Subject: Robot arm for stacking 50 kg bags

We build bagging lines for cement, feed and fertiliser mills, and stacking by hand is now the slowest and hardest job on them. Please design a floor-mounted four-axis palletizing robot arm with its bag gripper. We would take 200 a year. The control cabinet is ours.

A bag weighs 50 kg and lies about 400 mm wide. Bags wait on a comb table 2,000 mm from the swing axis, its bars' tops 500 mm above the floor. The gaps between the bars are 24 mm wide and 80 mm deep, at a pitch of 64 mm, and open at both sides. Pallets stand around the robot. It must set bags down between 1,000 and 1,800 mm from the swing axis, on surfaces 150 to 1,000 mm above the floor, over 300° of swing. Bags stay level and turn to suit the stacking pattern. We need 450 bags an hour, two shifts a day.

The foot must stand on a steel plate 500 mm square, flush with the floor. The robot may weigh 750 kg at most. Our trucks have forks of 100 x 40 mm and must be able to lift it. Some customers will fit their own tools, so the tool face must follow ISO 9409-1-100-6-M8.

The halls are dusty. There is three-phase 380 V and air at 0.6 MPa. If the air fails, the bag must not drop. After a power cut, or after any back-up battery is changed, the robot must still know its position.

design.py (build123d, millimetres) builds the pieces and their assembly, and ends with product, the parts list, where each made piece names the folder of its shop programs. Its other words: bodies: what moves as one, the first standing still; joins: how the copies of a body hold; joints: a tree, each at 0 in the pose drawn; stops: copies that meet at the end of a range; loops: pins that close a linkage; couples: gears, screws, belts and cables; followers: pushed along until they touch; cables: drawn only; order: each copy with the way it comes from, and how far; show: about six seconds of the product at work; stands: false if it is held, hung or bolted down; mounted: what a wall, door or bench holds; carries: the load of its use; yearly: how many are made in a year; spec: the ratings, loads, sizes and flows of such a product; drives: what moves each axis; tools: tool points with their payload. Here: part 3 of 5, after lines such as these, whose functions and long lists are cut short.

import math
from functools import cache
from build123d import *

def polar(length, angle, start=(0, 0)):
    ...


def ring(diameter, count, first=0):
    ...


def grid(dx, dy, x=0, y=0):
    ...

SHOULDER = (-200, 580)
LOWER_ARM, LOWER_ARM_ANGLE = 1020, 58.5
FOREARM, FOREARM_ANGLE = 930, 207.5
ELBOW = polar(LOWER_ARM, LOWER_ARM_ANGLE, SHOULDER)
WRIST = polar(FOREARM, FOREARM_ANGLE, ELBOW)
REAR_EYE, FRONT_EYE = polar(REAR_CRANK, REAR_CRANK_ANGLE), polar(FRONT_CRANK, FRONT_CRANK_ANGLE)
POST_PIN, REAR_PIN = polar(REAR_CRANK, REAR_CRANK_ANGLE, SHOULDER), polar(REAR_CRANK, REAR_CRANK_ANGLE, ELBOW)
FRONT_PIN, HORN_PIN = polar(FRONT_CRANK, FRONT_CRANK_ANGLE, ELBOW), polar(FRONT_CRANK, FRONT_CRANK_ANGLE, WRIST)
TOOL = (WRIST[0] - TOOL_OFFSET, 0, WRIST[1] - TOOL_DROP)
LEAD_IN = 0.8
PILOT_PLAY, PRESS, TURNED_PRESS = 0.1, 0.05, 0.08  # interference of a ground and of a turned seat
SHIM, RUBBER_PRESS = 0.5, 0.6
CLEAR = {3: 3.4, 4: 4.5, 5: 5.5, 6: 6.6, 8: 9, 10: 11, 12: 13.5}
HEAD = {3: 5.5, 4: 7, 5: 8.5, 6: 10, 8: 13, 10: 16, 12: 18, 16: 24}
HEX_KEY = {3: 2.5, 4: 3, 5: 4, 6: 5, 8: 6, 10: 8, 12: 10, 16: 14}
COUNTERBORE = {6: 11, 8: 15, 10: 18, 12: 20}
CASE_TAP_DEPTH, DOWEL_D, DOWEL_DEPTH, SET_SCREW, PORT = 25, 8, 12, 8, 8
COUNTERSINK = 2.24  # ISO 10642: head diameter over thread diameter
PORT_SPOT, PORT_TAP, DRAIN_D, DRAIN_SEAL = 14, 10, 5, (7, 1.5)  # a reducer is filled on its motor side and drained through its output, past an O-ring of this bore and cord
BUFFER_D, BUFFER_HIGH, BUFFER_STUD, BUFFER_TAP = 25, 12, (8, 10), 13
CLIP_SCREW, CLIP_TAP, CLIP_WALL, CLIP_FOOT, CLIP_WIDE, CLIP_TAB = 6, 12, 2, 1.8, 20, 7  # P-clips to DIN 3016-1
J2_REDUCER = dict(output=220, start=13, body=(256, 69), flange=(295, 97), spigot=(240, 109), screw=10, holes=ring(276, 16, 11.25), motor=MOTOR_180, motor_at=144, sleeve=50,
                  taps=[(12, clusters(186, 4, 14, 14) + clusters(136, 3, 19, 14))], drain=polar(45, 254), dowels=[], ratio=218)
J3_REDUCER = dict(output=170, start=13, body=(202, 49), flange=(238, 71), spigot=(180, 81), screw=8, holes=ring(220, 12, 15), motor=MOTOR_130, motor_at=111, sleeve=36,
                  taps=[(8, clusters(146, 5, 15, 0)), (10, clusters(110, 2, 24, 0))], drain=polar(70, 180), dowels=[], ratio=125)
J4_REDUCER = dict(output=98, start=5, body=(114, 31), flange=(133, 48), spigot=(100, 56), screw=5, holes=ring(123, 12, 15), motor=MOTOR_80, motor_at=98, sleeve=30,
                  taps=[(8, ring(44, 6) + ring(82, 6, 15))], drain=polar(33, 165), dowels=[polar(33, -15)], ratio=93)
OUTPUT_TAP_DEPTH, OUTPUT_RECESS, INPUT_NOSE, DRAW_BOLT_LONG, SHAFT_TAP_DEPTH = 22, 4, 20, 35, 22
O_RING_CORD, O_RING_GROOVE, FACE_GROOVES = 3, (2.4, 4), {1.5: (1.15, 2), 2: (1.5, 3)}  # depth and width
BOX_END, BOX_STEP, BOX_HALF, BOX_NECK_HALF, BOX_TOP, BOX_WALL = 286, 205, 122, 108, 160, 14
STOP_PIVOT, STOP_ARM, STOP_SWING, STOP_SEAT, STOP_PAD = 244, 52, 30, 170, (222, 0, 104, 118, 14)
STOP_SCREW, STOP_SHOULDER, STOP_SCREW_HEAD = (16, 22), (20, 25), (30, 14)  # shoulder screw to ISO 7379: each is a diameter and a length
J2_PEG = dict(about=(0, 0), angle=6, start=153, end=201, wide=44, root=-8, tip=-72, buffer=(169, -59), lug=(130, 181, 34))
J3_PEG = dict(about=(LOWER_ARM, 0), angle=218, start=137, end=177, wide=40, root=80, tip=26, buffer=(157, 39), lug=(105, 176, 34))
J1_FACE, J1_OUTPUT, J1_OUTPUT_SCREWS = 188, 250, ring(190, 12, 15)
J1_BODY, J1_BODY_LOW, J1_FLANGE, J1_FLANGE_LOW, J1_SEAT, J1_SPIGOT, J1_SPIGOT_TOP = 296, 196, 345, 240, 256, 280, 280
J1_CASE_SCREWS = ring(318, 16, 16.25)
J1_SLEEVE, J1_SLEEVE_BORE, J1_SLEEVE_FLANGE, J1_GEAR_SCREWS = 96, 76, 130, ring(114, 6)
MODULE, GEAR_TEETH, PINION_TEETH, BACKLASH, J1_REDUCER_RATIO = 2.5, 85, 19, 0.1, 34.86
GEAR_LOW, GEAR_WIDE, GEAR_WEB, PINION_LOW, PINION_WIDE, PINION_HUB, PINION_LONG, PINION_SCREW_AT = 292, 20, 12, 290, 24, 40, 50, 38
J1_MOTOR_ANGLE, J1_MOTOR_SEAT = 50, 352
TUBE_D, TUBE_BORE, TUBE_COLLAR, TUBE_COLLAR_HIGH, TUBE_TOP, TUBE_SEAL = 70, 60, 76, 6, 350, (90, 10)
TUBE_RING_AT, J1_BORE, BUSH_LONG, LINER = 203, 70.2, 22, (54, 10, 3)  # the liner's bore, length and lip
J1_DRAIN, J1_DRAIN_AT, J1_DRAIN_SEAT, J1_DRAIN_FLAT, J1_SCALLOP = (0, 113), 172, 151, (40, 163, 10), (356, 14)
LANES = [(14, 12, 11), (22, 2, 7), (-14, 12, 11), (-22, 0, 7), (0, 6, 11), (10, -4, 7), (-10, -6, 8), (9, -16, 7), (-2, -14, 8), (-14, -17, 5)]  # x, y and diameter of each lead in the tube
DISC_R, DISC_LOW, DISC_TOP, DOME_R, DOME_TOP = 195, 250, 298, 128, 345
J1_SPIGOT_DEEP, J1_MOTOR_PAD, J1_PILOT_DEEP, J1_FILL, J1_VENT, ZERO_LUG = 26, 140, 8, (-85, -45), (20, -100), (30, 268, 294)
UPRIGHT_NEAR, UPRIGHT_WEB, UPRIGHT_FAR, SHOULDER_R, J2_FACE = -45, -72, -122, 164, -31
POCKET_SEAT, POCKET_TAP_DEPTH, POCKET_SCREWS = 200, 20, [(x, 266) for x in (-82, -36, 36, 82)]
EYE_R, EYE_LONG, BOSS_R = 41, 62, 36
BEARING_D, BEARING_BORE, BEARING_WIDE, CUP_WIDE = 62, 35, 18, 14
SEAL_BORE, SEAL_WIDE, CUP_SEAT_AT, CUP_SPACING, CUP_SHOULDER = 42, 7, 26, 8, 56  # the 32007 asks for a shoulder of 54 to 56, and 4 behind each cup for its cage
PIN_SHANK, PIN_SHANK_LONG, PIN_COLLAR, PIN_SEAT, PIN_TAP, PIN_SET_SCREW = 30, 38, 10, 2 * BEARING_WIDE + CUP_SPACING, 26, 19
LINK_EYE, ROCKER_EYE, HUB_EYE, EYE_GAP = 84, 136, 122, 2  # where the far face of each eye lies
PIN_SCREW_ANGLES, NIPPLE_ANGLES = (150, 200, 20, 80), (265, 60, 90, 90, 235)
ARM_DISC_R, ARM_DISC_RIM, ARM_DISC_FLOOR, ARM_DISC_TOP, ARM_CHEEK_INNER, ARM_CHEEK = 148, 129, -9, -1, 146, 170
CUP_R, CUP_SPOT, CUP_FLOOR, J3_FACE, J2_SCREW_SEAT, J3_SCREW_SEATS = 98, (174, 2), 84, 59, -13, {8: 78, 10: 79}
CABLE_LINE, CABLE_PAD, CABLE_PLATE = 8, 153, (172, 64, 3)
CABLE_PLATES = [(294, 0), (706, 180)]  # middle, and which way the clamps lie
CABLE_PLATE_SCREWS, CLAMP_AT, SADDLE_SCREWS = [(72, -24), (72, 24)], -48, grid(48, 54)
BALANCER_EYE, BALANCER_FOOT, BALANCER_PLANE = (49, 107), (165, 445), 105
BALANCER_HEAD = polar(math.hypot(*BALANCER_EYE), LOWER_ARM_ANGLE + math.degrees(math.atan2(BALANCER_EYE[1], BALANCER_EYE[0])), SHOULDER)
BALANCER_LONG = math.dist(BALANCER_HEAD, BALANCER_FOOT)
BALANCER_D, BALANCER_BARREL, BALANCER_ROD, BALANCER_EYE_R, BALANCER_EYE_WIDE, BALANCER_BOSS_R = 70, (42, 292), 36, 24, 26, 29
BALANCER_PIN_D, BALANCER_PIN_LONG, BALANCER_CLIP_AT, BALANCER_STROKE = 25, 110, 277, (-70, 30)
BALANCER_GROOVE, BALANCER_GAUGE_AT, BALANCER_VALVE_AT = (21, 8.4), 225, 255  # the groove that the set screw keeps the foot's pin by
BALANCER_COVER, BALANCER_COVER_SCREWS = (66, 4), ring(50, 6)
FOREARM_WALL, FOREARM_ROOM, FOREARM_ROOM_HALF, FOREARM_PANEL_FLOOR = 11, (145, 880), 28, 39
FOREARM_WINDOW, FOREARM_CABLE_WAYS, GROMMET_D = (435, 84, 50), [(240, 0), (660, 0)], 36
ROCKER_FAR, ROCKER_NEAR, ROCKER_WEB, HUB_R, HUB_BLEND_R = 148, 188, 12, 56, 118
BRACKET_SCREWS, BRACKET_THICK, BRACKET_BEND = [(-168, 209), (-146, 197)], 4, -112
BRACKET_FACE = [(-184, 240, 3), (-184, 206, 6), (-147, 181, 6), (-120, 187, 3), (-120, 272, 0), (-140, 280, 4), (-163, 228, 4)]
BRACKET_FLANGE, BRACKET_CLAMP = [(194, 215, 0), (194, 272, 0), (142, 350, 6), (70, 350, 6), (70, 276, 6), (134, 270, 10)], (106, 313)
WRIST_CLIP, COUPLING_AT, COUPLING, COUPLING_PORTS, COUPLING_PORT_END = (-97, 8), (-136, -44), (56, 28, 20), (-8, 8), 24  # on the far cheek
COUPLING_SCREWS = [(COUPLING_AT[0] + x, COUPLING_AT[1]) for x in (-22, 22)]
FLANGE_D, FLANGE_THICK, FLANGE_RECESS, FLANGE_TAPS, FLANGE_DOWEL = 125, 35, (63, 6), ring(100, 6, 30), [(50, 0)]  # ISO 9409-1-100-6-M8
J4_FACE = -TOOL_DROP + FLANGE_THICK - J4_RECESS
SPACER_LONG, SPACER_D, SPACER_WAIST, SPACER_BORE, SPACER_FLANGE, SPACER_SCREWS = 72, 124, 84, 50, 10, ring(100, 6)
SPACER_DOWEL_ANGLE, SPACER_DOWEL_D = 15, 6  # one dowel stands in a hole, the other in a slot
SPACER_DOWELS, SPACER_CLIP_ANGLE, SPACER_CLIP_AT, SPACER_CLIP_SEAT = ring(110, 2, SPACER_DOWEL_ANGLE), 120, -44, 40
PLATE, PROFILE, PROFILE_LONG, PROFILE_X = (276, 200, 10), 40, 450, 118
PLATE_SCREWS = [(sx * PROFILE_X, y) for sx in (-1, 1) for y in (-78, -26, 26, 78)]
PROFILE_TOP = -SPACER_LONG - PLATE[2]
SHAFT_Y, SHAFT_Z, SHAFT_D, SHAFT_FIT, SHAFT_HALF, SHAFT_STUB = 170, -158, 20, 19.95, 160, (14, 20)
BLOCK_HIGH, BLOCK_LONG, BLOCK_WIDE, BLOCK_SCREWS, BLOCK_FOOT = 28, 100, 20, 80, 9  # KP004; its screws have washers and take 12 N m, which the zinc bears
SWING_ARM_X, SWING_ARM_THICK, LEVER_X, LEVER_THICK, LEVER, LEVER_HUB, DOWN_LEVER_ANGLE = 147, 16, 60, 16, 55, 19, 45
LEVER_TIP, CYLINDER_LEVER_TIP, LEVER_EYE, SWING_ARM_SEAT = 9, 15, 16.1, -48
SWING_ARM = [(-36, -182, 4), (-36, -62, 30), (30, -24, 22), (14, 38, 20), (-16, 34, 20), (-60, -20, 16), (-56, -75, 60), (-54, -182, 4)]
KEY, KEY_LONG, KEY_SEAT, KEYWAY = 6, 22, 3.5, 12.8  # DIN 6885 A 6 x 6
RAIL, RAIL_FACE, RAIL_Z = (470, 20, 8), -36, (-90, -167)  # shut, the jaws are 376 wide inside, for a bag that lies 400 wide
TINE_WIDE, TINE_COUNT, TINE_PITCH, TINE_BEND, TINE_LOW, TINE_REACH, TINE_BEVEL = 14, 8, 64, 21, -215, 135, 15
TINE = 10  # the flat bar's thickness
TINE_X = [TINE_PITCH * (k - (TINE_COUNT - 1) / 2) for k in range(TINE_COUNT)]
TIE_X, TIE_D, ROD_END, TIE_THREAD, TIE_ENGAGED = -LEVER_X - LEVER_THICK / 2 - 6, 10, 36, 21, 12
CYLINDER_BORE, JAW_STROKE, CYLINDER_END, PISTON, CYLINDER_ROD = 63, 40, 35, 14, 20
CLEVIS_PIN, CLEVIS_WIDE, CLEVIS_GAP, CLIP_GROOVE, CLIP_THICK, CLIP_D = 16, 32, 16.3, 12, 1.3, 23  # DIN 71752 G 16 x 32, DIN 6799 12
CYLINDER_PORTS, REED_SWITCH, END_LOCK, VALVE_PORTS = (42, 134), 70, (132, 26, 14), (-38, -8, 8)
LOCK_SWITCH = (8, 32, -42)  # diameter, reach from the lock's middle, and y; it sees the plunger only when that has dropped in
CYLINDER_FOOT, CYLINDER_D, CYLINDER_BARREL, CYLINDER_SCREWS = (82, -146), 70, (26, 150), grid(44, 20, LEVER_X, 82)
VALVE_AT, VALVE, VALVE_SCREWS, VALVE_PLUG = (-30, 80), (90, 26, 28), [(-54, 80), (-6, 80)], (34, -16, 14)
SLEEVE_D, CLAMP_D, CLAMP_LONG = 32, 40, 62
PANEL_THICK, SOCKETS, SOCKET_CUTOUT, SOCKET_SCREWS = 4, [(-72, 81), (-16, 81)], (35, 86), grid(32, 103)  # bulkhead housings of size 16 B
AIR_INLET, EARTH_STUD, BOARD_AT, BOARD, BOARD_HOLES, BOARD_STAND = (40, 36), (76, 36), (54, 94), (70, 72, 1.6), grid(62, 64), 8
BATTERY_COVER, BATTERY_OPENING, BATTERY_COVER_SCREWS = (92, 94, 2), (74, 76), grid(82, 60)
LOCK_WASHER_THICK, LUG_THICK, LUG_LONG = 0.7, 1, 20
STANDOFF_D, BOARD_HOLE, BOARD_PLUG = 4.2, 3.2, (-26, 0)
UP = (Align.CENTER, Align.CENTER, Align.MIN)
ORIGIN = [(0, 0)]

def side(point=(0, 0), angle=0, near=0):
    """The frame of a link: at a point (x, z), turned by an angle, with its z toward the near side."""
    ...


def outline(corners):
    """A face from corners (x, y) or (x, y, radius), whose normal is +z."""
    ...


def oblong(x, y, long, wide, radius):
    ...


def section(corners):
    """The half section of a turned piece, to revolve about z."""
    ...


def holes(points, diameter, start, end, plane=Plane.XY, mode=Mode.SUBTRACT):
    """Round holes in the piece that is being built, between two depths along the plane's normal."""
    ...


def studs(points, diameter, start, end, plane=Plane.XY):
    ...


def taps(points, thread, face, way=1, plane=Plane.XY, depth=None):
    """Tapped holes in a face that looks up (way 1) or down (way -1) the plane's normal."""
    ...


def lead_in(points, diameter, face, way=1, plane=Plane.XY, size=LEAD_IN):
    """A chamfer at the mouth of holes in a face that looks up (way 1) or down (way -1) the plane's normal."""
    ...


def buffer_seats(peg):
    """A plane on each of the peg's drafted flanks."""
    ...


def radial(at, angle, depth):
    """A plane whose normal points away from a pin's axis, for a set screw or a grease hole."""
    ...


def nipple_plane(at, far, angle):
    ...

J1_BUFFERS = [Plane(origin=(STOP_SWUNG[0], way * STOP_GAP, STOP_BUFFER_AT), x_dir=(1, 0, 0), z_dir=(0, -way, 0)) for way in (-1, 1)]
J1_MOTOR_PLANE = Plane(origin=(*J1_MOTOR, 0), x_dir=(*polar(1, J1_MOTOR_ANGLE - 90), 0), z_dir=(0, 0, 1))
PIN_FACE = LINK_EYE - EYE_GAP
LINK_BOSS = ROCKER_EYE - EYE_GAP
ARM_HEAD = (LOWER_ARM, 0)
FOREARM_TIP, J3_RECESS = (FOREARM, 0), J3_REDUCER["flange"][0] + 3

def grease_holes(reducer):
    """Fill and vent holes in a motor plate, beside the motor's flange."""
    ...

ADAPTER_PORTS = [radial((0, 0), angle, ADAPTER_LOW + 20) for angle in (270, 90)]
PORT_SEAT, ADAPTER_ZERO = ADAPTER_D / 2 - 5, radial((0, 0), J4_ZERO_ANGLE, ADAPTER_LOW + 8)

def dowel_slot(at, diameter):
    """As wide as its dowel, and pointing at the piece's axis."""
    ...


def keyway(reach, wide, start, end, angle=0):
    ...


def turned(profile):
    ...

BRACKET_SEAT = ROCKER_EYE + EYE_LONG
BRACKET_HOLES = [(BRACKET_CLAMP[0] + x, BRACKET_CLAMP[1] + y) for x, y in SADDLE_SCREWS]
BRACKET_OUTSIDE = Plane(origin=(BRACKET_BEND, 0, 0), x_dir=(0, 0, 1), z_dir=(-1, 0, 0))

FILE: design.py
def make_rocker_bracket():
    t, top, (_, low, _), (_, high, _) = BRACKET_THICK, BRACKET_SEAT + BRACKET_THICK, *BRACKET_FLANGE[:2]
    bend = [(BRACKET_BEND - 2 * t, top), (BRACKET_BEND, top, 2 * t), (BRACKET_BEND, top - 2 * t), (BRACKET_BEND - t, top - 2 * t), (BRACKET_BEND - t, top - t, t), (BRACKET_BEND - 2 * t, top - t)]
    with BuildPart() as bracket:
        extrude(Pos(0, 0, BRACKET_SEAT) * outline(BRACKET_FACE), t)
        extrude(Plane.XZ.offset(-high) * outline(bend), high - low)
        extrude(BRACKET_OUTSIDE * outline(BRACKET_FLANGE), t)
        holes(BRACKET_SCREWS, CLEAR[6], BRACKET_SEAT, top)
        holes(BRACKET_HOLES, CLEAR[5], 0, t, BRACKET_OUTSIDE)
    return bracket.part


# Gripper

SPACER_PILOT = 5
SPACER_PROFILE = [(SPACER_BORE / 2, -SPACER_LONG, 0.5), (SPACER_D / 2, -SPACER_LONG, 0.5), (SPACER_D / 2, SPACER_FLANGE - SPACER_LONG), (SPACER_WAIST / 2, SPACER_FLANGE - SPACER_LONG),
                  (SPACER_WAIST / 2, -SPACER_FLANGE), (SPACER_D / 2, -SPACER_FLANGE), (SPACER_D / 2, 0, 0.5), (FLANGE_RECESS[0] / 2 - 0.03, 0), (FLANGE_RECESS[0] / 2 - 0.03, SPACER_PILOT, LEAD_IN), (SPACER_BORE / 2, SPACER_PILOT, 0.5)]
ACCESS_HOLE, SPACER_CLIP = 14, radial((0, 0), SPACER_CLIP_ANGLE, SPACER_CLIP_AT)
SPACER_FLAT = (8, 0, 36, 30)


def make_gripper_spacer():
    slot = dowel_slot(SPACER_DOWELS[1], SPACER_DOWEL_D)
    with BuildPart() as spacer:
        revolve(section(SPACER_PROFILE), Axis.Z)
        holes(FLANGE_TAPS, CLEAR[8], -SPACER_FLANGE, 0)
        holes(SPACER_SCREWS, CLEAR[8], -SPACER_LONG, SPACER_FLANGE - SPACER_LONG)
        holes(FLANGE_TAPS, ACCESS_HOLE, -SPACER_LONG, SPACER_FLANGE - SPACER_LONG)
        holes(SPACER_SCREWS[1:], ACCESS_HOLE, -SPACER_FLANGE, 0)
        holes(FLANGE_DOWEL, DOWEL_D, -SPACER_FLANGE, 0)  # the key of the first screw passes through it
        holes(SPACER_DOWELS[:1], SPACER_DOWEL_D, -SPACER_LONG, SPACER_FLANGE - SPACER_LONG)
        extrude(Pos(0, 0, -SPACER_LONG) * slot, SPACER_FLANGE, mode=Mode.SUBTRACT)
        extrude(SPACER_CLIP.offset(SPACER_CLIP_SEAT) * oblong(*SPACER_FLAT, 0), 5, mode=Mode.SUBTRACT)
        holes(ORIGIN, CLIP_SCREW, 0, SPACER_WAIST / 2, SPACER_CLIP)
    return spacer.part


def make_gripper_plate():
    with BuildPart() as plate:
        extrude(oblong(0, 0, PLATE[0], PLATE[1], 4), PLATE[2])
        holes(PLATE_SCREWS, CLEAR[6], 0, PLATE[2])
        holes(SPACER_SCREWS, 8, 0, PLATE[2])
        holes(FLANGE_TAPS, ACCESS_HOLE, 0, PLATE[2])
        holes(CYLINDER_SCREWS, CLEAR[6], 0, PLATE[2])
        holes(VALVE_SCREWS, 4, 0, PLATE[2])
        holes(SPACER_DOWELS, SPACER_DOWEL_D, 0, PLATE[2])
    return plate.part


SLOT = [(4.1, 20), (4.1, 15.5), (10, 15.5), (10, 13), (4.5, 7.5)]  # half of an 8 mm T-slot
PROFILE_OUTLINE = [(x * math.cos(a) - y * math.sin(a), x * math.sin(a) + y * math.cos(a)) for a in (0, math.pi / 2, math.pi, 1.5 * math.pi)
                   for x, y in [(20, 18.5), (18.5, 20)] + SLOT + [(-x, y) for x, y in SLOT[::-1]]]
PROFILE_HOLES = [((0, 0), 6.8)] + [(at, 5) for at in grid(30, 30)]


def make_frame_profile():
    with BuildPart() as profile:
        extrude(outline(PROFILE_OUTLINE), PROFILE_LONG / 2, both=True)
        for at, diameter in PROFILE_HOLES:
            holes([at], diameter, -PROFILE_LONG / 2, PROFILE_LONG / 2)
    return profile.part

PACKER_THICK = PROFILE_TOP - PROFILE - SHAFT_Z - BLOCK_HIGH
BLOCK_FEET = [(way * BLOCK_SCREWS / 2, 0) for way in (-1, 1)]


def make_block_packer():
    with BuildPart() as packer:
        Box(BLOCK_LONG, BLOCK_WIDE, PACKER_THICK, align=UP)
        holes(BLOCK_FEET, CLEAR[8], 0, PACKER_THICK)
    return packer.part


SHAFT_END = SHAFT_HALF + SHAFT_STUB[1]
SHAFT_PROFILE = [(0, -SHAFT_END), (SHAFT_STUB[0] / 2, -SHAFT_END, 1), (SHAFT_STUB[0] / 2, -SHAFT_HALF), (SHAFT_FIT / 2, -SHAFT_HALF, 1),
                 (SHAFT_FIT / 2, SHAFT_HALF, 1), (SHAFT_STUB[0] / 2, SHAFT_HALF), (SHAFT_STUB[0] / 2, SHAFT_END, 1), (0, SHAFT_END)]
KEY_SEATS = (-SWING_ARM_X, -LEVER_X, LEVER_X, SWING_ARM_X)


def make_jaw_shaft():
    """Along z, with its key seats toward +y."""
    with BuildPart() as shaft:
        revolve(section(SHAFT_PROFILE), Axis.Z)
        with BuildSketch(Plane.XZ.offset(KEY_SEAT - SHAFT_D / 2)):
            with Locations(*[(0, z) for z in KEY_SEATS]):
                SlotOverall(KEY_LONG, KEY, rotation=90)
        extrude(amount=-KEY, mode=Mode.SUBTRACT)
    return shaft.part


def hub(thick, screw_angle):
    """The keyed bore and set screw of a piece on a jaw shaft."""
    holes(ORIGIN, SHAFT_D, -thick, thick)
    for way in (1, -1):
        lead_in(ORIGIN, SHAFT_D, way * thick / 2, way, size=0.5)
    keyway(KEYWAY, KEY, -thick, thick, 90)
    holes(ORIGIN, 6, 0, 40, radial((0, 0), screw_angle, 0))


ACROSS = Plane(origin=(0, 0, 0), x_dir=(0, 0, -1), z_dir=(1, 0, 0))


def make_swing_arm():
    """Its x points to the gripper's middle, its y up."""
    with BuildPart() as arm:
        extrude(outline(SWING_ARM), SWING_ARM_THICK / 2, both=True)
        hub(SWING_ARM_THICK, 0)
        holes([(0, z) for z in RAIL_Z], CLEAR[6], -60, RAIL_FACE + 1, ACROSS)
        holes([(0, z) for z in RAIL_Z], COUNTERBORE[6], -60, SWING_ARM_SEAT, ACROSS)
    return arm.part


def lever_face(angle, tip_r=LEVER_TIP):
    tip, lean = polar(LEVER, angle), math.degrees(math.acos((LEVER_HUB - tip_r) / LEVER))
    hub_arc = [polar(LEVER_HUB, angle + a) for a in (lean, 180, -lean)]
    tip_arc = [polar(tip_r, angle + a, tip) for a in (-lean, 0, lean)]
    return Face(Wire([Edge.make_three_point_arc(*hub_arc), Edge.make_line(hub_arc[2], tip_arc[0]), Edge.make_three_point_arc(*tip_arc), Edge.make_line(tip_arc[2], hub_arc[0])]))


def lever(angle, screw_angle, hole=8, tip_r=LEVER_TIP):
    with BuildPart() as piece:
        extrude(lever_face(angle, tip_r), LEVER_THICK / 2, both=True)
        hub(LEVER_THICK, screw_angle)
        holes([polar(LEVER, angle)], hole, -LEVER_THICK, LEVER_THICK)
    return piece.part


def make_tie_lever():
    return lever(90, 270)


def make_cylinder_lever():
    return lever(90, 270, LEVER_EYE, CYLINDER_LEVER_TIP)


def make_down_lever():
    return lever(-DOWN_LEVER_ANGLE, 180)


def make_tine_rail():
    long, high, thick = RAIL
    with BuildPart() as rail:
        Box(long, high, thick, align=UP)
        holes([(x, 0) for x in TINE_X + [-SWING_ARM_X, SWING_ARM_X]], 6, 0, thick)
    return rail.part


TINE_BACK = RAIL_FACE + RAIL[2]
TINE_TOP, TINE_TIP = RAIL_Z[0] + RAIL[1] / 2, 3


def make_tine():
    """In the swing arm's frame: flat bar, bent toward the gripper's middle and bevelled at its tip."""
    low, bevel = TINE_LOW - TINE / 2, (TINE - TINE_TIP) / math.tan(math.radians(TINE_BEVEL))
    shape = [(TINE_BACK, TINE_TOP), (TINE_BACK, low, TINE_BEND + TINE / 2), (TINE_REACH, low), (TINE_REACH, low + TINE_TIP), (TINE_REACH - bevel, low + TINE),
             (TINE_BACK + TINE, low + TINE, TINE_BEND - TINE / 2), (TINE_BACK + TINE, TINE_TOP)]
    with BuildPart() as tine:
        extrude(outline(shape), TINE_WIDE / 2, both=True)
        holes([(0, z) for z in RAIL_Z], CLEAR[6], TINE_BACK, TINE_BACK + TINE, ACROSS)
    return tine.part


TIE_ENDS = ((-SHAFT_Y, SHAFT_Z + LEVER), polar(LEVER, 180 + DOWN_LEVER_ANGLE, (SHAFT_Y, SHAFT_Z)))
TIE_LONG = math.dist(*TIE_ENDS)
TIE_HALF = TIE_LONG / 2 - ROD_END + TIE_ENGAGED - TIE_THREAD
TIE_PROFILE = [(0, -TIE_HALF - TIE_THREAD), (4, -TIE_HALF - TIE_THREAD, 1), (4, -TIE_HALF), (TIE_D / 2, -TIE_HALF, 0.3), (TIE_D / 2, TIE_HALF, 0.3), (4, TIE_HALF), (4, TIE_HALF + TIE_THREAD, 1), (0, TIE_HALF + TIE_THREAD)]


def make_tie_rod():
    return turned(TIE_PROFILE)


# Bought parts, drawn simply to their catalogue sizes

def hexagon(across, start, end, mode=Mode.ADD):
    extrude(Pos(0, 0, start) * outline(ring(across / math.cos(math.pi / 6), 6)), end - start, mode=mode)


def hex_socket(thread, top, deep, small=False):
    hexagon(thread / 2 if small else HEX_KEY[thread], top - deep, top, Mode.SUBTRACT)


@cache
def cap_screw(thread, long):
    with BuildPart() as screw:
        revolve(section([(0, -long), (thread / 2, -long, min(0.6, thread * 0.12)), (thread / 2, 0), (HEAD[thread] / 2, 0), (HEAD[thread] / 2, thread, thread * 0.09), (0, thread)]), Axis.Z)
        hex_socket(thread, thread, thread * 0.55)
    return screw.part


@cache
def flat_screw(thread, long):
    with BuildPart() as screw:
        revolve(section([(0, -long), (thread / 2, -long, thread * 0.1), (thread / 2, -0.62 * thread), (COUNTERSINK * thread / 2, 0), (0, 0)]), Axis.Z)
        hex_socket(thread, 0, thread * 0.44, True)
    return screw.part


def make_button_screw(thread, long, head, high):
    with BuildPart() as screw:
        rim = head / 2
        with BuildSketch(Plane.XZ):
            with BuildLine():
                Polyline((thread / 2, high), (0, high), (0, -long), (thread / 2 - 0.6, -long), (thread / 2, 0.6 - long), (thread / 2, 0), (rim, 0), (rim, 0.6))
                RadiusArc((rim, 0.6), (thread / 2, high), -thread)
            make_face()
        revolve(axis=Axis.Z)
        hexagon(2 * thread / 3, high - 2, high, Mode.SUBTRACT)
    return screw.part


def make_shoulder_screw():
    """z = 0 is the face that its shoulder seats on."""
    (thread, long), (shoulder, grip), (head, high) = STOP_SCREW, STOP_SHOULDER, STOP_SCREW_HEAD
    with BuildPart() as screw:
        revolve(section([(0, -long), (thread / 2, -long, 1.5), (thread / 2, 0), (shoulder / 2 - 0.025, 0), (shoulder / 2 - 0.025, grip), (head / 2, grip), (head / 2, grip + high, 1), (0, grip + high)]), Axis.Z)
        hex_socket(12, grip + high, 8)
    return screw.part


def make_buffer():
    (thread, long), r = BUFFER_STUD, BUFFER_D / 2
    return turned([(0, -long), (thread / 2, -long, 0.6), (thread / 2, 0), (r, 0), (r, BUFFER_HIGH, 2), (0, BUFFER_HIGH)])


@cache
def set_screw(thread, long):
    with BuildPart() as screw:
        revolve(section([(0, -long), (thread / 2, -long, 0.6), (thread / 2, 0), (0, 0)]), Axis.Z)
        hex_socket(thread, 0, long * 0.39, True)
    return screw.part


def make_dowel(long, diameter=DOWEL_D):
    return turned([(0, 0), (diameter / 2, 0, diameter / 10), (diameter / 2, long, diameter / 10), (0, long)])


def make_grease_nipple():
    with BuildPart() as nipple:
        revolve(section([(0, -6), (4, -6, 0.6), (4, 0), (4, 4), (2.2, 6), (2.2, 8), (3.2, 9), (3.2, 11), (2, 12), (0, 12)]), Axis.Z)
        hexagon(9, 0, 4)
    return nipple.part


def make_drain_plug():
    with BuildPart() as plug:
        revolve(section([(0, -8), (4, -8, 0.6), (4, 0), (6, 0), (6, 4, 0.5), (0, 4)]), Axis.Z)
        hex_socket(8, 4, 4, True)
    return plug.part


def make_o_ring(bore):
    """As it sits, squeezed between its groove and the bore."""
    with BuildPart() as seal:
        with BuildSketch(Plane.XZ):
            with Locations((bore / 2 - O_RING_GROOVE[0] + O_RING_CORD / 2, 0)):
                Circle(O_RING_CORD / 2)
        revolve(axis=Axis.Z)
    return seal.part


def make_face_o_ring(bore, cord):
    """On the floor of its groove; z = 0 is the face that it is squeezed down to."""
    with BuildPart() as seal:
        with Locations((0, 0, cord / 2 - FACE_GROOVES[cord][0])):
            Torus((bore + cord) / 2, cord / 2)
    return seal.part


def make_flat_ring(bore, outside, thick):
    return turned([(bore / 2, 0), (outside / 2, 0), (outside / 2, thick), (bore / 2, thick)])


def make_lip_seal(bore, outside, wide):
    r, big = bore / 2, outside / 2
    return turned([(r + 1, 0), (big, 0, 0.4), (big, wide, 0.4), (big - 2, wide), (big - 2, 2), (r + 2.5, 2), (r + 2.5, wide - 1), (r + 0.5, wide - 1), (r - 0.2, wide - 2.5)])


def make_bearing_cup():
    return turned([(26.6, 0), (BEARING_D / 2, 0, 0.5), (BEARING_D / 2, CUP_WIDE, 0.3), (29.4, CUP_WIDE)])


def make_bearing_cone():
    """The inner ring with its rollers and cage."""
    return turned([(BEARING_BORE / 2, 0.5, 0.3), (21, 0.5), (21, 2), (26.97, 2), (29.37, CUP_WIDE), (28, 16), (23.5, 16), (23.5, BEARING_WIDE), (BEARING_BORE / 2, BEARING_WIDE, 0.5)])


def motor_face(motor, notch):
    """The square section of a servo motor; its corners are notched for the screws."""
    with BuildSketch() as face:
        Rectangle(motor["flange"], motor["flange"])
        Circle(motor["corner"] / 2, mode=Mode.INTERSECT)
        if notch:
            with Locations(*ring(2 * math.hypot(*motor["holes"][0]) + HEAD[motor["screw"]], 4, 45)):
                Circle(HEAD[motor["screw"]] + 1.5, mode=Mode.SUBTRACT)
    return face.sketch


def plug_of(motor, part):
    """Size, elbow and mouth of the angled plug on the stator (part 0) or on the encoder (part 1)."""
    size = motor["socket"] * (0.75 if part else 1)
    aside = 0 if part or motor["mouth"][1] else -motor["socket"] + 2
    elbow = Vector(motor["flange"] / 2 + 0.7 * size, aside, motor["stator"] + (motor["brake"] + motor["encoder"] / 2 if part else -size))
    return size, elbow, elbow + Vector(motor["mouth"]) * 1.4 * size


def angled_plug(motor, part):
    size, elbow, _ = plug_of(motor, part)
    root = motor["flange"] * (0.36 if part else 0.47)
    with Locations((root, elbow.Y, elbow.Z)):
        Box(motor["flange"] / 2 + 2 - root, size + 2, size + 2, align=(Align.MIN, Align.CENTER, Align.CENTER))
    studs([(elbow.Y, elbow.Z)], size - 3, motor["flange"] / 2, elbow.X, Plane.YZ)
    studs(ORIGIN, size, -size / 2, 1.4 * size, Plane(origin=elbow, z_dir=motor["mouth"]))


def make_motor_stator(motor):
    drum = motor["flange"] * 0.5
    with BuildPart() as stator:
        extrude(motor_face(motor, False), motor["foot"])
        extrude(motor_face(motor, True), motor["stator"])
        studs(ORIGIN, motor["pilot"] - PILOT_PLAY, -motor["pilot_high"], 0)
        angled_plug(motor, 0)
        holes(motor["holes"], CLEAR[motor["screw"]], -1, motor["foot"])
        holes(ORIGIN, motor["shaft"] + 3.1, -10, motor["stator"])
        holes(ORIGIN, drum + 1.5, 26, motor["stator"] - 14)
    return stator.part


def make_motor_rotor(motor):
    """Shaft with its feather key on +x, magnet drum, brake disc and encoder hub."""
    r, journal, drum, back = motor["shaft"] / 2 - 0.01, motor["shaft"] / 2 + 1.5, motor["flange"] / 4, motor["stator"] + motor["brake"]
    with BuildPart() as rotor:
        revolve(section([(0, -motor["shaft_long"]), (r, -motor["shaft_long"], 1), (r, -4), (journal, -4), (journal, 26.1), (drum, 26.1), (drum, motor["stator"] - 14.1), (journal, motor["stator"] - 14.1),
                         (journal, motor["stator"] + 8), (drum + 6, motor["stator"] + 8), (drum + 6, motor["stator"] + 14), (journal, motor["stator"] + 14), (journal, back), (5, back), (5, back + 10), (16, back + 10), (16, back + 12), (0, back + 12)]), Axis.Z)
        with Locations((r - 2, 0, 3 - motor["shaft_long"])):
            Box(4.5, motor["key"] - 0.02, motor["shaft_long"] - 16, align=(Align.MIN, Align.CENTER, Align.MIN))
        taps(ORIGIN, motor["shaft_tap"], -motor["shaft_long"], -1, depth=SHAFT_TAP_DEPTH)
    return rotor.part


def make_motor_brake(motor):
    low = motor["stator"]
    with BuildPart() as brake:
        extrude(Pos(0, 0, low) * motor_face(motor, True), motor["brake"])
        chamfer(brake.faces().sort_by(Axis.Z)[0].edges(), 1)
        holes(ORIGIN, motor["shaft"] + 4, low, low + motor["brake"])
        holes(ORIGIN, motor["flange"] / 2 + 16, low + 7.7, low + 14.3)
    return brake.part


def make_motor_encoder(motor):
    low = motor["stator"] + motor["brake"]
    with BuildPart() as encoder:
        revolve(section([(0, low + 14), (18, low + 14), (18, low), (motor["flange"] * 0.42, low), (motor["flange"] * 0.42, low + motor["encoder"], 4), (0, low + motor["encoder"])]), Axis.Z)
        angled_plug(motor, 1)
    return encoder.part


def grooved(radius, at):
    """Corners of an O-ring groove in an outer diameter, in rising z."""
    deep, wide = O_RING_GROOVE
    return [(radius, at - wide / 2), (radius + PILOT_PLAY / 2 - deep, at - wide / 2), (radius + PILOT_PLAY / 2 - deep, at + wide / 2), (radius, at + wide / 2)]


def ring_at(reducer):
    return (reducer["flange"][1] + reducer["spigot"][1]) / 2 + 0.5


def make_reducer_case(reducer):
    """The pin ring, with the outer races of the two main bearings."""
    (body, seat), (flange, back), (spigot, end), out = reducer["body"], reducer["flange"], reducer["spigot"], reducer["output"] / 2
    body, spigot, inner = (body - PILOT_PLAY) / 2, (spigot - PILOT_PLAY) / 2, min(out, spigot / 2 - 6) - 3
    with BuildPart() as case:
        revolve(section([(out + 0.05, reducer["start"]), (body, reducer["start"], 1), (body, seat), (flange / 2, seat, 0.5), (flange / 2, back, 0.5), (spigot, back), *grooved(spigot, ring_at(reducer)),
                         (spigot, end, 0.8), (inner + 0.05, end), (inner + 0.05, back - 8), (out + 3.05, back - 8), (out + 3.05, reducer["start"] + 14), (out + 0.05, reducer["start"] + 14)]), Axis.Z)
        holes(reducer["holes"], CLEAR[reducer["screw"]], seat, back)
    return case.part


def sleeve_start(reducer):
    return reducer["motor_at"] - reducer["motor"]["shaft_long"] - 8


def make_reducer_output(reducer):
    """The carrier, with its cranks and cycloid discs inside."""
    back, out, stem = reducer["flange"][1], (reducer["output"] - PILOT_PLAY) / 2, reducer["sleeve"] / 2
    inner, low = min(reducer["output"] / 2, reducer["spigot"][0] / 2 - 6) - 3, sleeve_start(reducer)
    with BuildPart() as carrier:
        revolve(section([(0, 0), (out, 0, 0.5), (out, reducer["start"] + 14.05), (out + 3, reducer["start"] + 14.05), (out + 3, back - 8.05), (inner, back - 8.05), (inner, back + 2),
                         (stem + 0.5, back + 2), (stem + 0.5, low - 1.5), (stem - 5.95, low - 1.5), (stem - 5.95, low - INPUT_NOSE - 2), (0, low - INPUT_NOSE - 2)]), Axis.Z)
        for thread, points in reducer["taps"]:
            holes([(x, -y) for x, y in points], thread, -1, OUTPUT_TAP_DEPTH)
        holes([(reducer["drain"][0], -reducer["drain"][1])], DRAIN_D, -1, back + 3)
        for x, y in reducer["dowels"]:
            holes([(x, -y)], DOWEL_D, -1, DOWEL_DEPTH + 1)
    return carrier.part


def draw_bolt_seat(reducer):
    return sleeve_start(reducer) - INPUT_NOSE + reducer["motor"]["shaft_tap"] + 1


def draw_bolt(reducer):
    return Pos(0, 0, draw_bolt_seat(reducer)) * Rot(180, 0, 0) * cap_screw(reducer["motor"]["shaft_tap"], DRAW_BOLT_LONG)


def make_input_gear(reducer):
    """The reducer's input pinion: keyed to the motor's shaft, and drawn against its end by a bolt."""
    motor, low, stem, top = reducer["motor"], sleeve_start(reducer), reducer["sleeve"] / 2, reducer["motor_at"] - 9
    with BuildPart() as gear:
        revolve(section([(0, low - INPUT_NOSE), (stem - 6, low - INPUT_NOSE, 0.5), (stem - 6, low), (stem, low), (stem, top, 0.5), (motor["shaft"] / 2, top, LEAD_IN), (motor["shaft"] / 2, low + 8), (0, low + 8)]), Axis.Z)
        keyway(motor["shaft"] / 2 + 2.8, motor["key"], low + 8, top + 1)
        holes(ORIGIN, CLEAR[motor["shaft_tap"]], low - INPUT_NOSE, low + 8)
        holes(ORIGIN, COUNTERBORE[motor["shaft_tap"]], low - INPUT_NOSE, draw_bolt_seat(reducer))
    return gear.part


J1_RING_AT = J1_SEAT + 12


def make_j1_case():
    spigot, out = (J1_SPIGOT - PILOT_PLAY) / 2, J1_OUTPUT / 2 + 0.05
    with BuildPart() as case:
        revolve(section([(out, J1_BODY_LOW), (J1_BODY / 2, J1_BODY_LOW, 1), (J1_BODY / 2, J1_FLANGE_LOW), (J1_FLANGE / 2, J1_FLANGE_LOW, 1), (J1_FLANGE / 2, J1_SEAT, 1), (spigot, J1_SEAT), *grooved(spigot, J1_RING_AT),
                         (spigot, J1_SPIGOT_TOP, 1), (out, J1_SPIGOT_TOP), (out, J1_SEAT), (out + 6, J1_SEAT), (out + 6, J1_BODY_LOW + 16), (out, J1_BODY_LOW + 16)]), Axis.Z)
        holes(J1_CASE_SCREWS, CLEAR[10], J1_FLANGE_LOW, J1_SEAT)
        holes(ring(J1_SCALLOP[0], len(J1_CASE_SCREWS), 5), 2 * J1_SCALLOP[1], J1_FLANGE_LOW, J1_SEAT)
    return case.part


J1_SLEEVE_LOW = J1_FACE + 30


def make_j1_output():
    out, bore = (J1_OUTPUT - PILOT_PLAY) / 2, J1_SLEEVE / 2 + 0.05
    with BuildPart() as carrier:
        revolve(section([(J1_BORE / 2, J1_FACE, 1), (out, J1_FACE, 0.5), (out, J1_BODY_LOW + 16.05), (out + 6, J1_BODY_LOW + 16.05), (out + 6, J1_SEAT - 0.05), (out, J1_SEAT - 0.05), (out, J1_SPIGOT_TOP - 4),
                         (bore, J1_SPIGOT_TOP - 4), (bore, J1_SLEEVE_LOW + 10.05), (bore + 4, J1_SLEEVE_LOW + 10.05), (bore + 4, J1_SLEEVE_LOW - 0.05), (J1_BORE / 2, J1_SLEEVE_LOW - 0.05)]), Axis.Z)
        holes(J1_OUTPUT_SCREWS, 12, J1_FACE, J1_FACE + 26)
        holes([J1_DRAIN], DRAIN_D, J1_FACE, J1_SPIGOT_TOP)
    return carrier.part


def make_j1_input():
    r, pilot = J1_SLEEVE / 2, (J1_SLEEVE - 0.05) / 2
    with BuildPart() as sleeve:
        revolve(section([(J1_SLEEVE_BORE / 2, J1_SLEEVE_LOW), (r + 4, J1_SLEEVE_LOW), (r + 4, J1_SLEEVE_LOW + 10), (r, J1_SLEEVE_LOW + 10), (r, GEAR_LOW - 15), (J1_SLEEVE_FLANGE / 2, GEAR_LOW - 15),
                         (J1_SLEEVE_FLANGE / 2, GEAR_LOW), (pilot, GEAR_LOW), (pilot, GEAR_LOW + 8, LEAD_IN), (J1_SLEEVE_BORE / 2, GEAR_LOW + 8)]), Axis.Z)
        holes(J1_GEAR_SCREWS, 8, GEAR_LOW - 15, GEAR_LOW)
    return sleeve.part


def balancer_eye(at, toward):
    """An eye with a spherical plain bearing, on an axis along x."""
    studs([(0, at)], 2 * BALANCER_EYE_R, -BALANCER_EYE_WIDE / 2 + 1, BALANCER_EYE_WIDE / 2 - 1, Plane.YZ)
    studs([(0, at)], BALANCER_PIN_D + 10, -BALANCER_EYE_WIDE / 2, BALANCER_EYE_WIDE / 2, Plane.YZ)
    with Locations((0, 0, at + toward * 26)):
        Box(BALANCER_EYE_WIDE - 4, 32, 36)
    holes([(0, at)], BALANCER_PIN_D, -20, 20, Plane.YZ)


ROD_TIP = BALANCER_BARREL[1] - 140


def make_balancer_barrel():
    """With its pressure gauge and its charging valve on the far side."""
    start, end = BALANCER_BARREL
    with BuildPart() as barrel:
        revolve(section([(0, start), (BALANCER_D / 2, start, 6), (BALANCER_D / 2, end, 2), (BALANCER_ROD / 2 + 0.05, end), (BALANCER_ROD / 2 + 0.05, end - 50), (27, end - 50), (27, start + 14), (0, start + 14)]), Axis.Z)
        balancer_eye(0, 1)
        studs([(0, BALANCER_GAUGE_AT)], 28, BALANCER_D / 2 - 4, BALANCER_D / 2 + 18, Plane.YZ)
        studs([(0, BALANCER_VALVE_AT)], 14, BALANCER_D / 2 - 4, BALANCER_D / 2 + 16, Plane.YZ)
    return barrel.part


def make_balancer_rod():
    with BuildPart() as rod:
        revolve(section([(0, ROD_TIP), (26.95, ROD_TIP), (26.95, ROD_TIP + 16), (BALANCER_ROD / 2, ROD_TIP + 16), (BALANCER_ROD / 2, BALANCER_LONG - 38, 2), (0, BALANCER_LONG - 38)]), Axis.Z)
        balancer_eye(BALANCER_LONG, -1)
    return rod.part


def make_boot():
    start, r = BALANCER_CLIP_AT - 3, BALANCER_D / 2
    folds = [(r + 2 - k * 0.9 - 5 * (k % 2), BALANCER_BARREL[1] + 4 + 6 * k) for k in range(12)]
    end = folds[-1][1] + 12
    return turned([(r, start), (r + 2, start), *folds, (BALANCER_ROD / 2 + 2.2, end), (BALANCER_ROD / 2 + 0.2, end), *[(x - 2, z) for x, z in folds[::-1]]])


def make_boot_clip():
    r = BALANCER_D / 2 + 2
    with BuildPart() as clip:
        revolve(section([(r, 0), (r + 0.8, 0), (r + 0.8, 9), (r, 9)]), Axis.Z)
        with Locations((0, -r - 4.2, 4.5)):
            Box(18, 8, 9)
    return clip.part


def make_clamp_sleeve():
    r = CLAMP_D / 2 + RUBBER_PRESS
    return turned([(SLEEVE_D / 2, -CLAMP_LONG / 2, 1), (r, -CLAMP_LONG / 2, 1), (r, CLAMP_LONG / 2, 1), (SLEEVE_D / 2, CLAMP_LONG / 2, 1)])


SADDLE_THICK, SADDLE_WIDE = 1.5, 11


def make_saddle():
    r, t, half = CLAMP_D / 2, SADDLE_THICK, SADDLE_SCREWS[-1][1]
    with BuildPart() as saddle:
        extrude(Plane.YZ * outline([(-half - 5, 0), (-r, 0), (-r, 2 * r, r), (r, 2 * r, r), (r, 0), (half + 5, 0), (half + 5, t), (r + t, t), (r + t, 2 * r + t, r + t),
                                    (-r - t, 2 * r + t, r + t), (-r - t, t), (-half - 5, t)]), SADDLE_WIDE / 2, both=True)
        holes([(0, -half), (0, half)], CLEAR[5], 0, t)
    return saddle.part


def make_grommet():
    wall, r = FOREARM_PANEL_FLOOR - FOREARM_ROOM_HALF + 1, (GROMMET_D + RUBBER_PRESS) / 2
    return turned([(r - 3, -wall - 3, 1), (r - 1, -wall - 3), (r + 0.8, -wall), (r, -wall), (r, 0), (r + 2, 0), (r + 2, 3, 1), (r - 3, 3, 1)])


def make_cable_bush():
    """Split rubber insert that grips each lead over the J1 tube."""
    with BuildPart() as bush:
        revolve(section([(0, 3), (TUBE_BORE / 2 + 3, 3, 1), (TUBE_BORE / 2 + 3, 0), ((TUBE_BORE + RUBBER_PRESS) / 2, 0), ((TUBE_BORE + RUBBER_PRESS) / 2, -BUSH_LONG, 1), (0, -BUSH_LONG)]), Axis.Z)
        for x, y, diameter in LANES:
            holes([(x, y)], diameter, -BUSH_LONG, 3)
    return bush.part


def make_tube_liner():
    (bore, long, lip), r = LINER, (TUBE_BORE + TURNED_PRESS) / 2
    return turned([(bore / 2, -long, 1), (r, -long, 0.5), (r, 0), (r + 3, 0), (r + 3, lip, 0.5), (bore / 2, lip, 2)])


def clip_middle(bore):
    """The middle (y, z) of a P-clip's loop, from its screw."""
    return bore / 2 + CLIP_WALL + CLIP_TAB, bore / 2 + CLIP_WALL


def make_p_clip(bore):
    """Its screw is on the z axis, and the leads pass along x."""
    y, z = clip_middle(bore)
    with BuildPart() as clip:
        studs([(y, z)], 2 * z, -CLIP_WIDE / 2, CLIP_WIDE / 2, Plane.YZ)
        extrude(outline([(-CLIP_WIDE / 2, y), (-CLIP_WIDE / 2, -CLIP_TAB, 6), (CLIP_WIDE / 2, -CLIP_TAB, 6), (CLIP_WIDE / 2, y)]), CLIP_FOOT)
        holes([(y, z)], bore, -CLIP_WIDE, CLIP_WIDE, Plane.YZ)
        holes(ORIGIN, CLEAR[CLIP_SCREW], 0, CLIP_WALL)
    return clip.part


def make_tool_coupling():
    """A block with a push-in union and a signal socket passing through it along y; z = 0 lies on the wrist."""
    long, high, thick = COUPLING
    with BuildPart() as block:
        extrude(oblong(0, 0, long, high, 2), thick)
        studs([(x, thick / 2) for x in COUPLING_PORTS], 14, -COUPLING_PORT_END, COUPLING_PORT_END, Plane.XZ)
        holes([(x - COUPLING_AT[0], 0) for x, _ in COUPLING_SCREWS], CLEAR[5], 0, thick)
    return block.part


def make_nut(thread, across, high, collar=0):
    with BuildPart() as nut:
        hexagon(across, 0, high)
        if collar:
            studs(ORIGIN, across - 1.5, high, high + collar)
        holes(ORIGIN, thread, 0, high + collar)
    return nut.part


def make_earth_lug():
    """A ring terminal, with its crimp barrel toward -x."""
    with BuildPart() as lug:
        extrude(outline([(6, -6, 5.9), (6, 6, 5.9), (-6, 6, 5), (-LUG_LONG / 2 - 2, 2), (-LUG_LONG / 2 - 2, -2), (-6, -6, 5)]), LUG_THICK)
        studs([(0, 2.5)], 5, -LUG_LONG, -LUG_LONG / 2, Plane.YZ)
        holes(ORIGIN, 6.4, 0, LUG_THICK)
    return lug.part


def make_socket():
    """A rectangular bulkhead connector with its keyed insert."""
    wide, high = SOCKET_CUTOUT
    with BuildPart() as socket:
        extrude(oblong(0, 0, wide + 8, high + 27, 4), 4)
        extrude(oblong(0, 0, wide + 4, high + 6, 4), 13)
        extrude(oblong(0, 0, wide - 1, high - 1, 2), -18)
        extrude(Pos(0, 0, 5) * outline([(-15, -41), (15, -41), (15, 35), (9, 41), (-15, 41)]), 8, mode=Mode.SUBTRACT)
        studs([(x, y) for x in (-7, 7) for y in range(-33, 34, 6)], 2.5, 5, 12)
        holes(SOCKET_SCREWS, CLEAR[4], 0, 4)
    return socket.part


def make_air_inlet():
    with BuildPart() as union:
        studs(ORIGIN, 14, -PANEL_THICK - 16, 12)
        hexagon(17, 0, 5)
        holes(ORIGIN, 8, -30, 20)
    return union.part


def make_standoff():
    return turned([(1.5, 0), (STANDOFF_D / 2, 0), (STANDOFF_D / 2, BOARD_STAND), (1.5, BOARD_STAND)])


def make_t_nut(thread):
    """In the slot of a profile whose face is z = 0."""
    with BuildPart() as nut:
        extrude(Plane.XZ * outline([(-8, -4.5), (8, -4.5), (8, -8.3), (4.8, -11.5), (-4.8, -11.5), (-8, -8.3)]), 10, both=True)
        holes(ORIGIN, thread, -12, 0)
    return nut.part


def make_key():
    with BuildPart() as key:
        with BuildSketch(Plane.XZ.offset(KEY_SEAT - SHAFT_D / 2)):
            SlotOverall(KEY_LONG, KEY, rotation=90)
        extrude(amount=-KEY)
    return key.part


def make_pillow_block():
    """About its shaft, with its foot toward +y."""
    with BuildPart() as block:
        extrude(oblong(0, BLOCK_HIGH - BLOCK_FOOT / 2, BLOCK_LONG, BLOCK_FOOT, 1), BLOCK_WIDE / 2, both=True)
        extrude(outline([(-27, -27, 26), (27, -27, 26), (30, BLOCK_HIGH - 2), (-30, BLOCK_HIGH - 2)]), 7, both=True)
        holes(ORIGIN, 36.1, -8, 8)
        holes(ORIGIN, 40.1, -3.05, 3.05)
        holes(BLOCK_FEET, 10, -BLOCK_HIGH, BLOCK_FOOT - BLOCK_HIGH, Plane.XZ)
    return block.part


def make_block_insert():
    """The bearing's inner ring, with its locking collar toward +z."""
    with BuildPart() as insert:
        revolve(section([(SHAFT_D / 2, -7, 0.5), (18, -7), (18, -3), (20, -3), (20, 3), (18, 3), (18, 7), (16, 7), (16, 17, 0.5), (SHAFT_D / 2, 17, 0.5)]), Axis.Z)
        holes(ORIGIN, 6, 0, 20, radial((0, 0), 270, 12))
    return insert.part


def make_rod_end():
    """Its pin lies along z, its shank along x."""
    with BuildPart() as eye:
        studs(ORIGIN, 24, -4.5, 4.5)
        with Locations((12, 0, 0)):
            Box(12, 12, 8)
        studs(ORIGIN, 11.6, 16, ROD_END, Plane.YZ)
        Sphere(7.95, mode=Mode.SUBTRACT)
        holes(ORIGIN, 8, ROD_END - 17, ROD_END, Plane.YZ)
    return eye.part


def make_rod_end_ball():
    with BuildPart() as ball:
        Sphere(7.9)
        Box(20, 20, 12, mode=Mode.INTERSECT)
        holes(ORIGIN, 8.05, -7, 7)
    return ball.part


CYLINDER_LONG, PORT_END = math.dist(CYLINDER_FOOT, TIE_ENDS[0]), CYLINDER_D / 2 + 12


def make_cylinder_barrel():
    """Along z from its rear eye, whose pin lies along x. The sprung plunger of the end lock drops into the rod when it is fully out, and only air on the opening side lifts it."""
    (start, end), r, gland = CYLINDER_BARREL, CYLINDER_BORE / 2, CYLINDER_ROD / 2 + 0.05
    with BuildPart() as barrel:
        revolve(section([(0, start), (CYLINDER_D / 2, start, 3), (CYLINDER_D / 2, end, 3), (gland, end), (gland, end - CYLINDER_END), (r, end - CYLINDER_END), (r, start + CYLINDER_END), (0, start + CYLINDER_END)]), Axis.Z)
        extrude(Plane.YZ * oblong(0, 8, CLEVIS_WIDE, CLEVIS_WIDE + 16, 15), LEVER_THICK / 2, both=True)
        holes(ORIGIN, LEVER_EYE, -10, 10, Plane.YZ)
        studs([(0, z) for z in CYLINDER_PORTS], 12, -PORT_END, -r - 1, Plane.YZ)
        with Locations((-CYLINDER_D / 2 - 2, 0, REED_SWITCH)):
            Box(6, 7, 22)
        at, diameter, high = END_LOCK
        studs([(0, at)], diameter, r - 4, CYLINDER_D / 2 + high, Plane.XZ)
        diameter, reach, y = LOCK_SWITCH
        studs([(y, at)], diameter, -reach, 0, Plane.YZ)
    return barrel.part


def make_cylinder_rod():
    """Fully out, with its piston on the front cap: this is what sets the shut jaws."""
    piston = CYLINDER_BARREL[1] - CYLINDER_END
    with BuildPart() as rod:
        studs(ORIGIN, CYLINDER_BORE - 0.1, piston - PISTON, piston)
        studs(ORIGIN, CYLINDER_ROD, piston, CYLINDER_LONG - 2 * CLEVIS_WIDE)
        studs(ORIGIN, 26, CYLINDER_LONG - 2 * CLEVIS_WIDE, CYLINDER_LONG - 38)
        extrude(Plane.YZ * oblong(0, CYLINDER_LONG - 11, CLEVIS_WIDE, 60, 7), CLEVIS_WIDE / 2, both=True)
        with Locations((0, 0, CYLINDER_LONG)):
            Box(CLEVIS_GAP, 40, 2 * CLEVIS_WIDE, mode=Mode.SUBTRACT)
        holes([(0, CYLINDER_LONG)], LEVER_EYE, -20, 20, Plane.YZ)
    return rod.part


FOOT_TAPS = [(x - LEVER_X, y - CYLINDER_FOOT[0]) for x, y in CYLINDER_SCREWS]


def make_clevis_foot():
    """The cylinder's rear bracket, about its pin along x; it hangs under the plate."""
    high, half = PROFILE_TOP - CYLINDER_FOOT[1], CLEVIS_WIDE / 2
    with BuildPart() as foot:
        extrude(Plane.YZ * outline([(-half, -half, 15), (half, -half, 15), (half, high), (-half, high)]), half, both=True)
        Box(CLEVIS_GAP, 40, 52, mode=Mode.SUBTRACT)
        extrude(Pos(0, 0, high - 8) * oblong(0, 0, 58, 36, 3), 8)
        holes(ORIGIN, LEVER_EYE, -20, 20, Plane.YZ)
        holes(FOOT_TAPS, 6, high - 8, high)
    return foot.part


CLIP_AT = -CLEVIS_WIDE - 0.3 - CLIP_THICK


def make_clevis_pin():
    r, neck, low, high = CLEVIS_PIN / 2, CLIP_GROOVE / 2, CLIP_AT - 0.05, CLIP_AT + CLIP_THICK
    return turned([(0, low - 3), (r, low - 3, 1), (r, low), (neck, low), (neck, high), (r, high), (r, 0), (r + 3, 0), (r + 3, 3, 0.5), (0, 3)])


def make_e_clip():
    """Open toward +x."""
    with BuildPart() as clip:
        studs(ORIGIN, CLIP_D, 0, CLIP_THICK)
        holes(ORIGIN, CLIP_GROOVE, 0, CLIP_THICK)
        extrude(oblong(CLIP_D / 4, 0, CLIP_D / 2, 10.4, 0), CLIP_THICK, mode=Mode.SUBTRACT)
    return clip.part


def make_valve():
    """It hangs under the plate, whose underside is z = 0."""
    long, wide, high = VALVE
    with BuildPart() as valve:
        extrude(oblong(0, 0, long, wide, 2), -high)
        holes([(x - VALVE_AT[0], 0) for x, _ in VALVE_SCREWS], CLEAR[4], -high, 0)
        studs([(x, 0) for x in VALVE_PORTS], 12, -high - 12, -high)
        studs([VALVE_PLUG[:2]], 12, -wide / 2 - VALVE_PLUG[2], -wide / 2, Plane.XZ)
    return valve.part


FLIP = Rot(180, 0, 0)
SIDE, ARM, FORE, ROCK, HAND = (side(*a).location for a in ((), (SHOULDER, LOWER_ARM_ANGLE), (ELBOW, FOREARM_ANGLE), (ELBOW,), (WRIST,)))
ARM_TOP = ARM * Pos(*ARM_HEAD)
J1_DRIVE = J1_MOTOR_PLANE.location * Pos(0, 0, J1_MOTOR_SEAT)
J1_MESH = J1_DRIVE * Rot(0, 0, -90 + 180 / PINION_TEETH)
J2_CASE, J2_OUT = side(SHOULDER, 0, J2_FACE).location * FLIP, ARM * Pos(0, 0, J2_FACE) * FLIP
J3_CASE, J3_OUT = FORE * Pos(0, 0, J3_FACE) * FLIP, ARM_TOP * Pos(0, 0, J3_FACE) * FLIP
J4_CASE = Pos(TOOL[0], 0, WRIST[1] + J4_FACE)
J2_DRIVE = J2_CASE * Pos(0, 0, J2_REDUCER["motor_at"]) * Rot(0, 0, 90)
J3_DRIVE = J3_CASE * Pos(0, 0, J3_REDUCER["motor_at"])
J4_DRIVE = J4_CASE * Pos(0, 0, J4_REDUCER["motor_at"])

EYES = [side(at, 0, far).location for at, far in ((POST_PIN, LINK_EYE), (HORN_PIN, LINK_EYE), (REAR_PIN, ROCKER_EYE), (FRONT_PIN, ROCKER_EYE), (ELBOW, HUB_EYE))]
CHEEKS = [HAND, HAND * FLIP]
REAR_LINK, UPPER_LINK = side(POST_PIN, LOWER_ARM_ANGLE).location, side(FRONT_PIN, FOREARM_ANGLE).location
PIN_SCREWS = [frame * radial(at, angle, face - PIN_SET_SCREW).location for (frame, at, face), angle in
              zip(((SIDE, POST_PIN, PIN_FACE), (HAND, FRONT_EYE, PIN_FACE), (REAR_LINK, ARM_HEAD, LINK_BOSS), (UPPER_LINK, (0, 0), LINK_BOSS)), PIN_SCREW_ANGLES)]
EYE_NIPPLES = [frame * nipple_plane(at, far, angle).location * Pos(0, 0, outside) for (frame, at, far, outside), angle in
               zip(((REAR_LINK, (0, 0), LINK_EYE, EYE_R), (UPPER_LINK, FOREARM_TIP, LINK_EYE, EYE_R), (ROCK, REAR_EYE, ROCKER_EYE, EYE_R), (ROCK, FRONT_EYE, ROCKER_EYE, EYE_R), (ROCK, (0, 0), HUB_EYE, HUB_R)), NIPPLE_ANGLES)]
CUP_SEATS, CONE_END = (Pos(0, 0, CUP_SEAT_AT) * FLIP, Pos(0, 0, CUP_SEAT_AT + CUP_SPACING)), CUP_SEAT_AT + CUP_SPACING + BEARING_WIDE
STOP = Pos(STOP_PIVOT, 0, STOP_SEAT)
BUFFERS = [seat.location for seat in J1_BUFFERS] + [ARM * seat.location for peg in (J2_PEG, J3_PEG) for seat in buffer_seats(peg)]
BALANCER = Plane(origin=(BALANCER_HEAD[0], -BALANCER_PLANE, BALANCER_HEAD[1]), x_dir=(0, 1, 0), z_dir=(BALANCER_FOOT[0] - BALANCER_HEAD[0], 0, BALANCER_FOOT[1] - BALANCER_HEAD[1])).location
BALANCER_SEAT = ARM * Pos(*BALANCER_EYE, ARM_CHEEK - BALANCER_COVER[1])
PANEL = Plane.YZ.offset(BOX_END).location
BATTERY_SEAT = PANEL * Pos(*BOARD_AT, PANEL_THICK)
BOARD_SEAT = BATTERY_SEAT * Pos(0, 0, BATTERY_COVER[2] - BOARD_STAND) * FLIP
EARTH = PANEL * Pos(*EARTH_STUD) * FLIP
EARTH_LUG = EARTH * Pos(0, 0, LOCK_WASHER_THICK) * Rot(0, 0, 22)
POCKETS = [Rot(0, 0, turn) * side(near=POCKET_SEAT).location for turn in (0, 180)]
PLATES = [ARM * Pos(middle, CABLE_LINE, CABLE_PAD) * Rot(0, 0, turn) for middle, turn in CABLE_PLATES]
CLAMPS = [plate * Pos(CLAMP_AT, 0, CABLE_PLATE[2]) for plate in PLATES] + [ROCK * BRACKET_OUTSIDE.location * Pos(*BRACKET_CLAMP) * FLIP]
GRIP = Pos(*TOOL)
JAWS = [GRIP * Rot(0, 0, turn) * Plane(origin=(0, -SHAFT_Y, SHAFT_Z), x_dir=(0, 1, 0), z_dir=(1, 0, 0)).location for turn in (0, 180)]
BLOCKS = [jaw * Pos(0, 0, way * PROFILE_X) * Rot(0, 90 + 90 * way, 0) for jaw in JAWS for way in (-1, 1)]
ARMS = [jaw * Pos(0, 0, way * SWING_ARM_X) for jaw in JAWS for way in (-1, 1)]
TIE_LEVER, CYLINDER_LEVER, DOWN_LEVER = JAWS[0] * Pos(0, 0, -LEVER_X), JAWS[0] * Pos(0, 0, LEVER_X), JAWS[1] * Pos(0, 0, LEVER_X)
TIE_EYES = [GRIP * Plane(origin=(TIE_X, *a), x_dir=(0, b[0] - a[0], b[1] - a[1]), z_dir=(-1, 0, 0)).location for a, b in (TIE_ENDS, TIE_ENDS[::-1])]
CYLINDER = GRIP * Plane(origin=(LEVER_X, *CYLINDER_FOOT), x_dir=(1, 0, 0), z_dir=(0, TIE_ENDS[0][0] - CYLINDER_FOOT[0], TIE_ENDS[0][1] - CYLINDER_FOOT[1])).location
CLEVISES = [GRIP * Plane.YZ.location * Pos(*at, LEVER_X - CLEVIS_WIDE / 2) * Rot(0, 0, 90) * FLIP for at in (CYLINDER_FOOT, TIE_ENDS[0])]
BLOCK_HOLES = [(sx * PROFILE_X, sy * SHAFT_Y + d * BLOCK_SCREWS / 2) for sy in (-1, 1) for sx in (-1, 1) for d in (-1, 1)]
HUB_SCREWS = [place * radial((0, 0), angle, 0).location for place, angle in ((ARMS[0], 0), (ARMS[1], 0), (TIE_LEVER, 270), (CYLINDER_LEVER, 270), (ARMS[2], 0), (ARMS[3], 0), (DOWN_LEVER, 180))]
COLLAR_SCREWS = [block * radial((0, 0), 270, 12).location for block in BLOCKS]
KEYS = [(0, z) for z in KEY_SEATS] + [(1, z) for z in KEY_SEATS if z != -LEVER_X]
J1_PORTS = [Pos(*at, DOME_TOP) for at in (J1_FILL, J1_VENT)]
PORTS = [J1_PORTS, *([case * Pos(*at, reducer["motor_at"]) for at in grease_holes(reducer)] for case, reducer in ((J2_CASE, J2_REDUCER), (J3_CASE, J3_REDUCER))),
         [J4_CASE * port.location * Pos(0, 0, PORT_SEAT) for port in ADAPTER_PORTS[::-1]]]
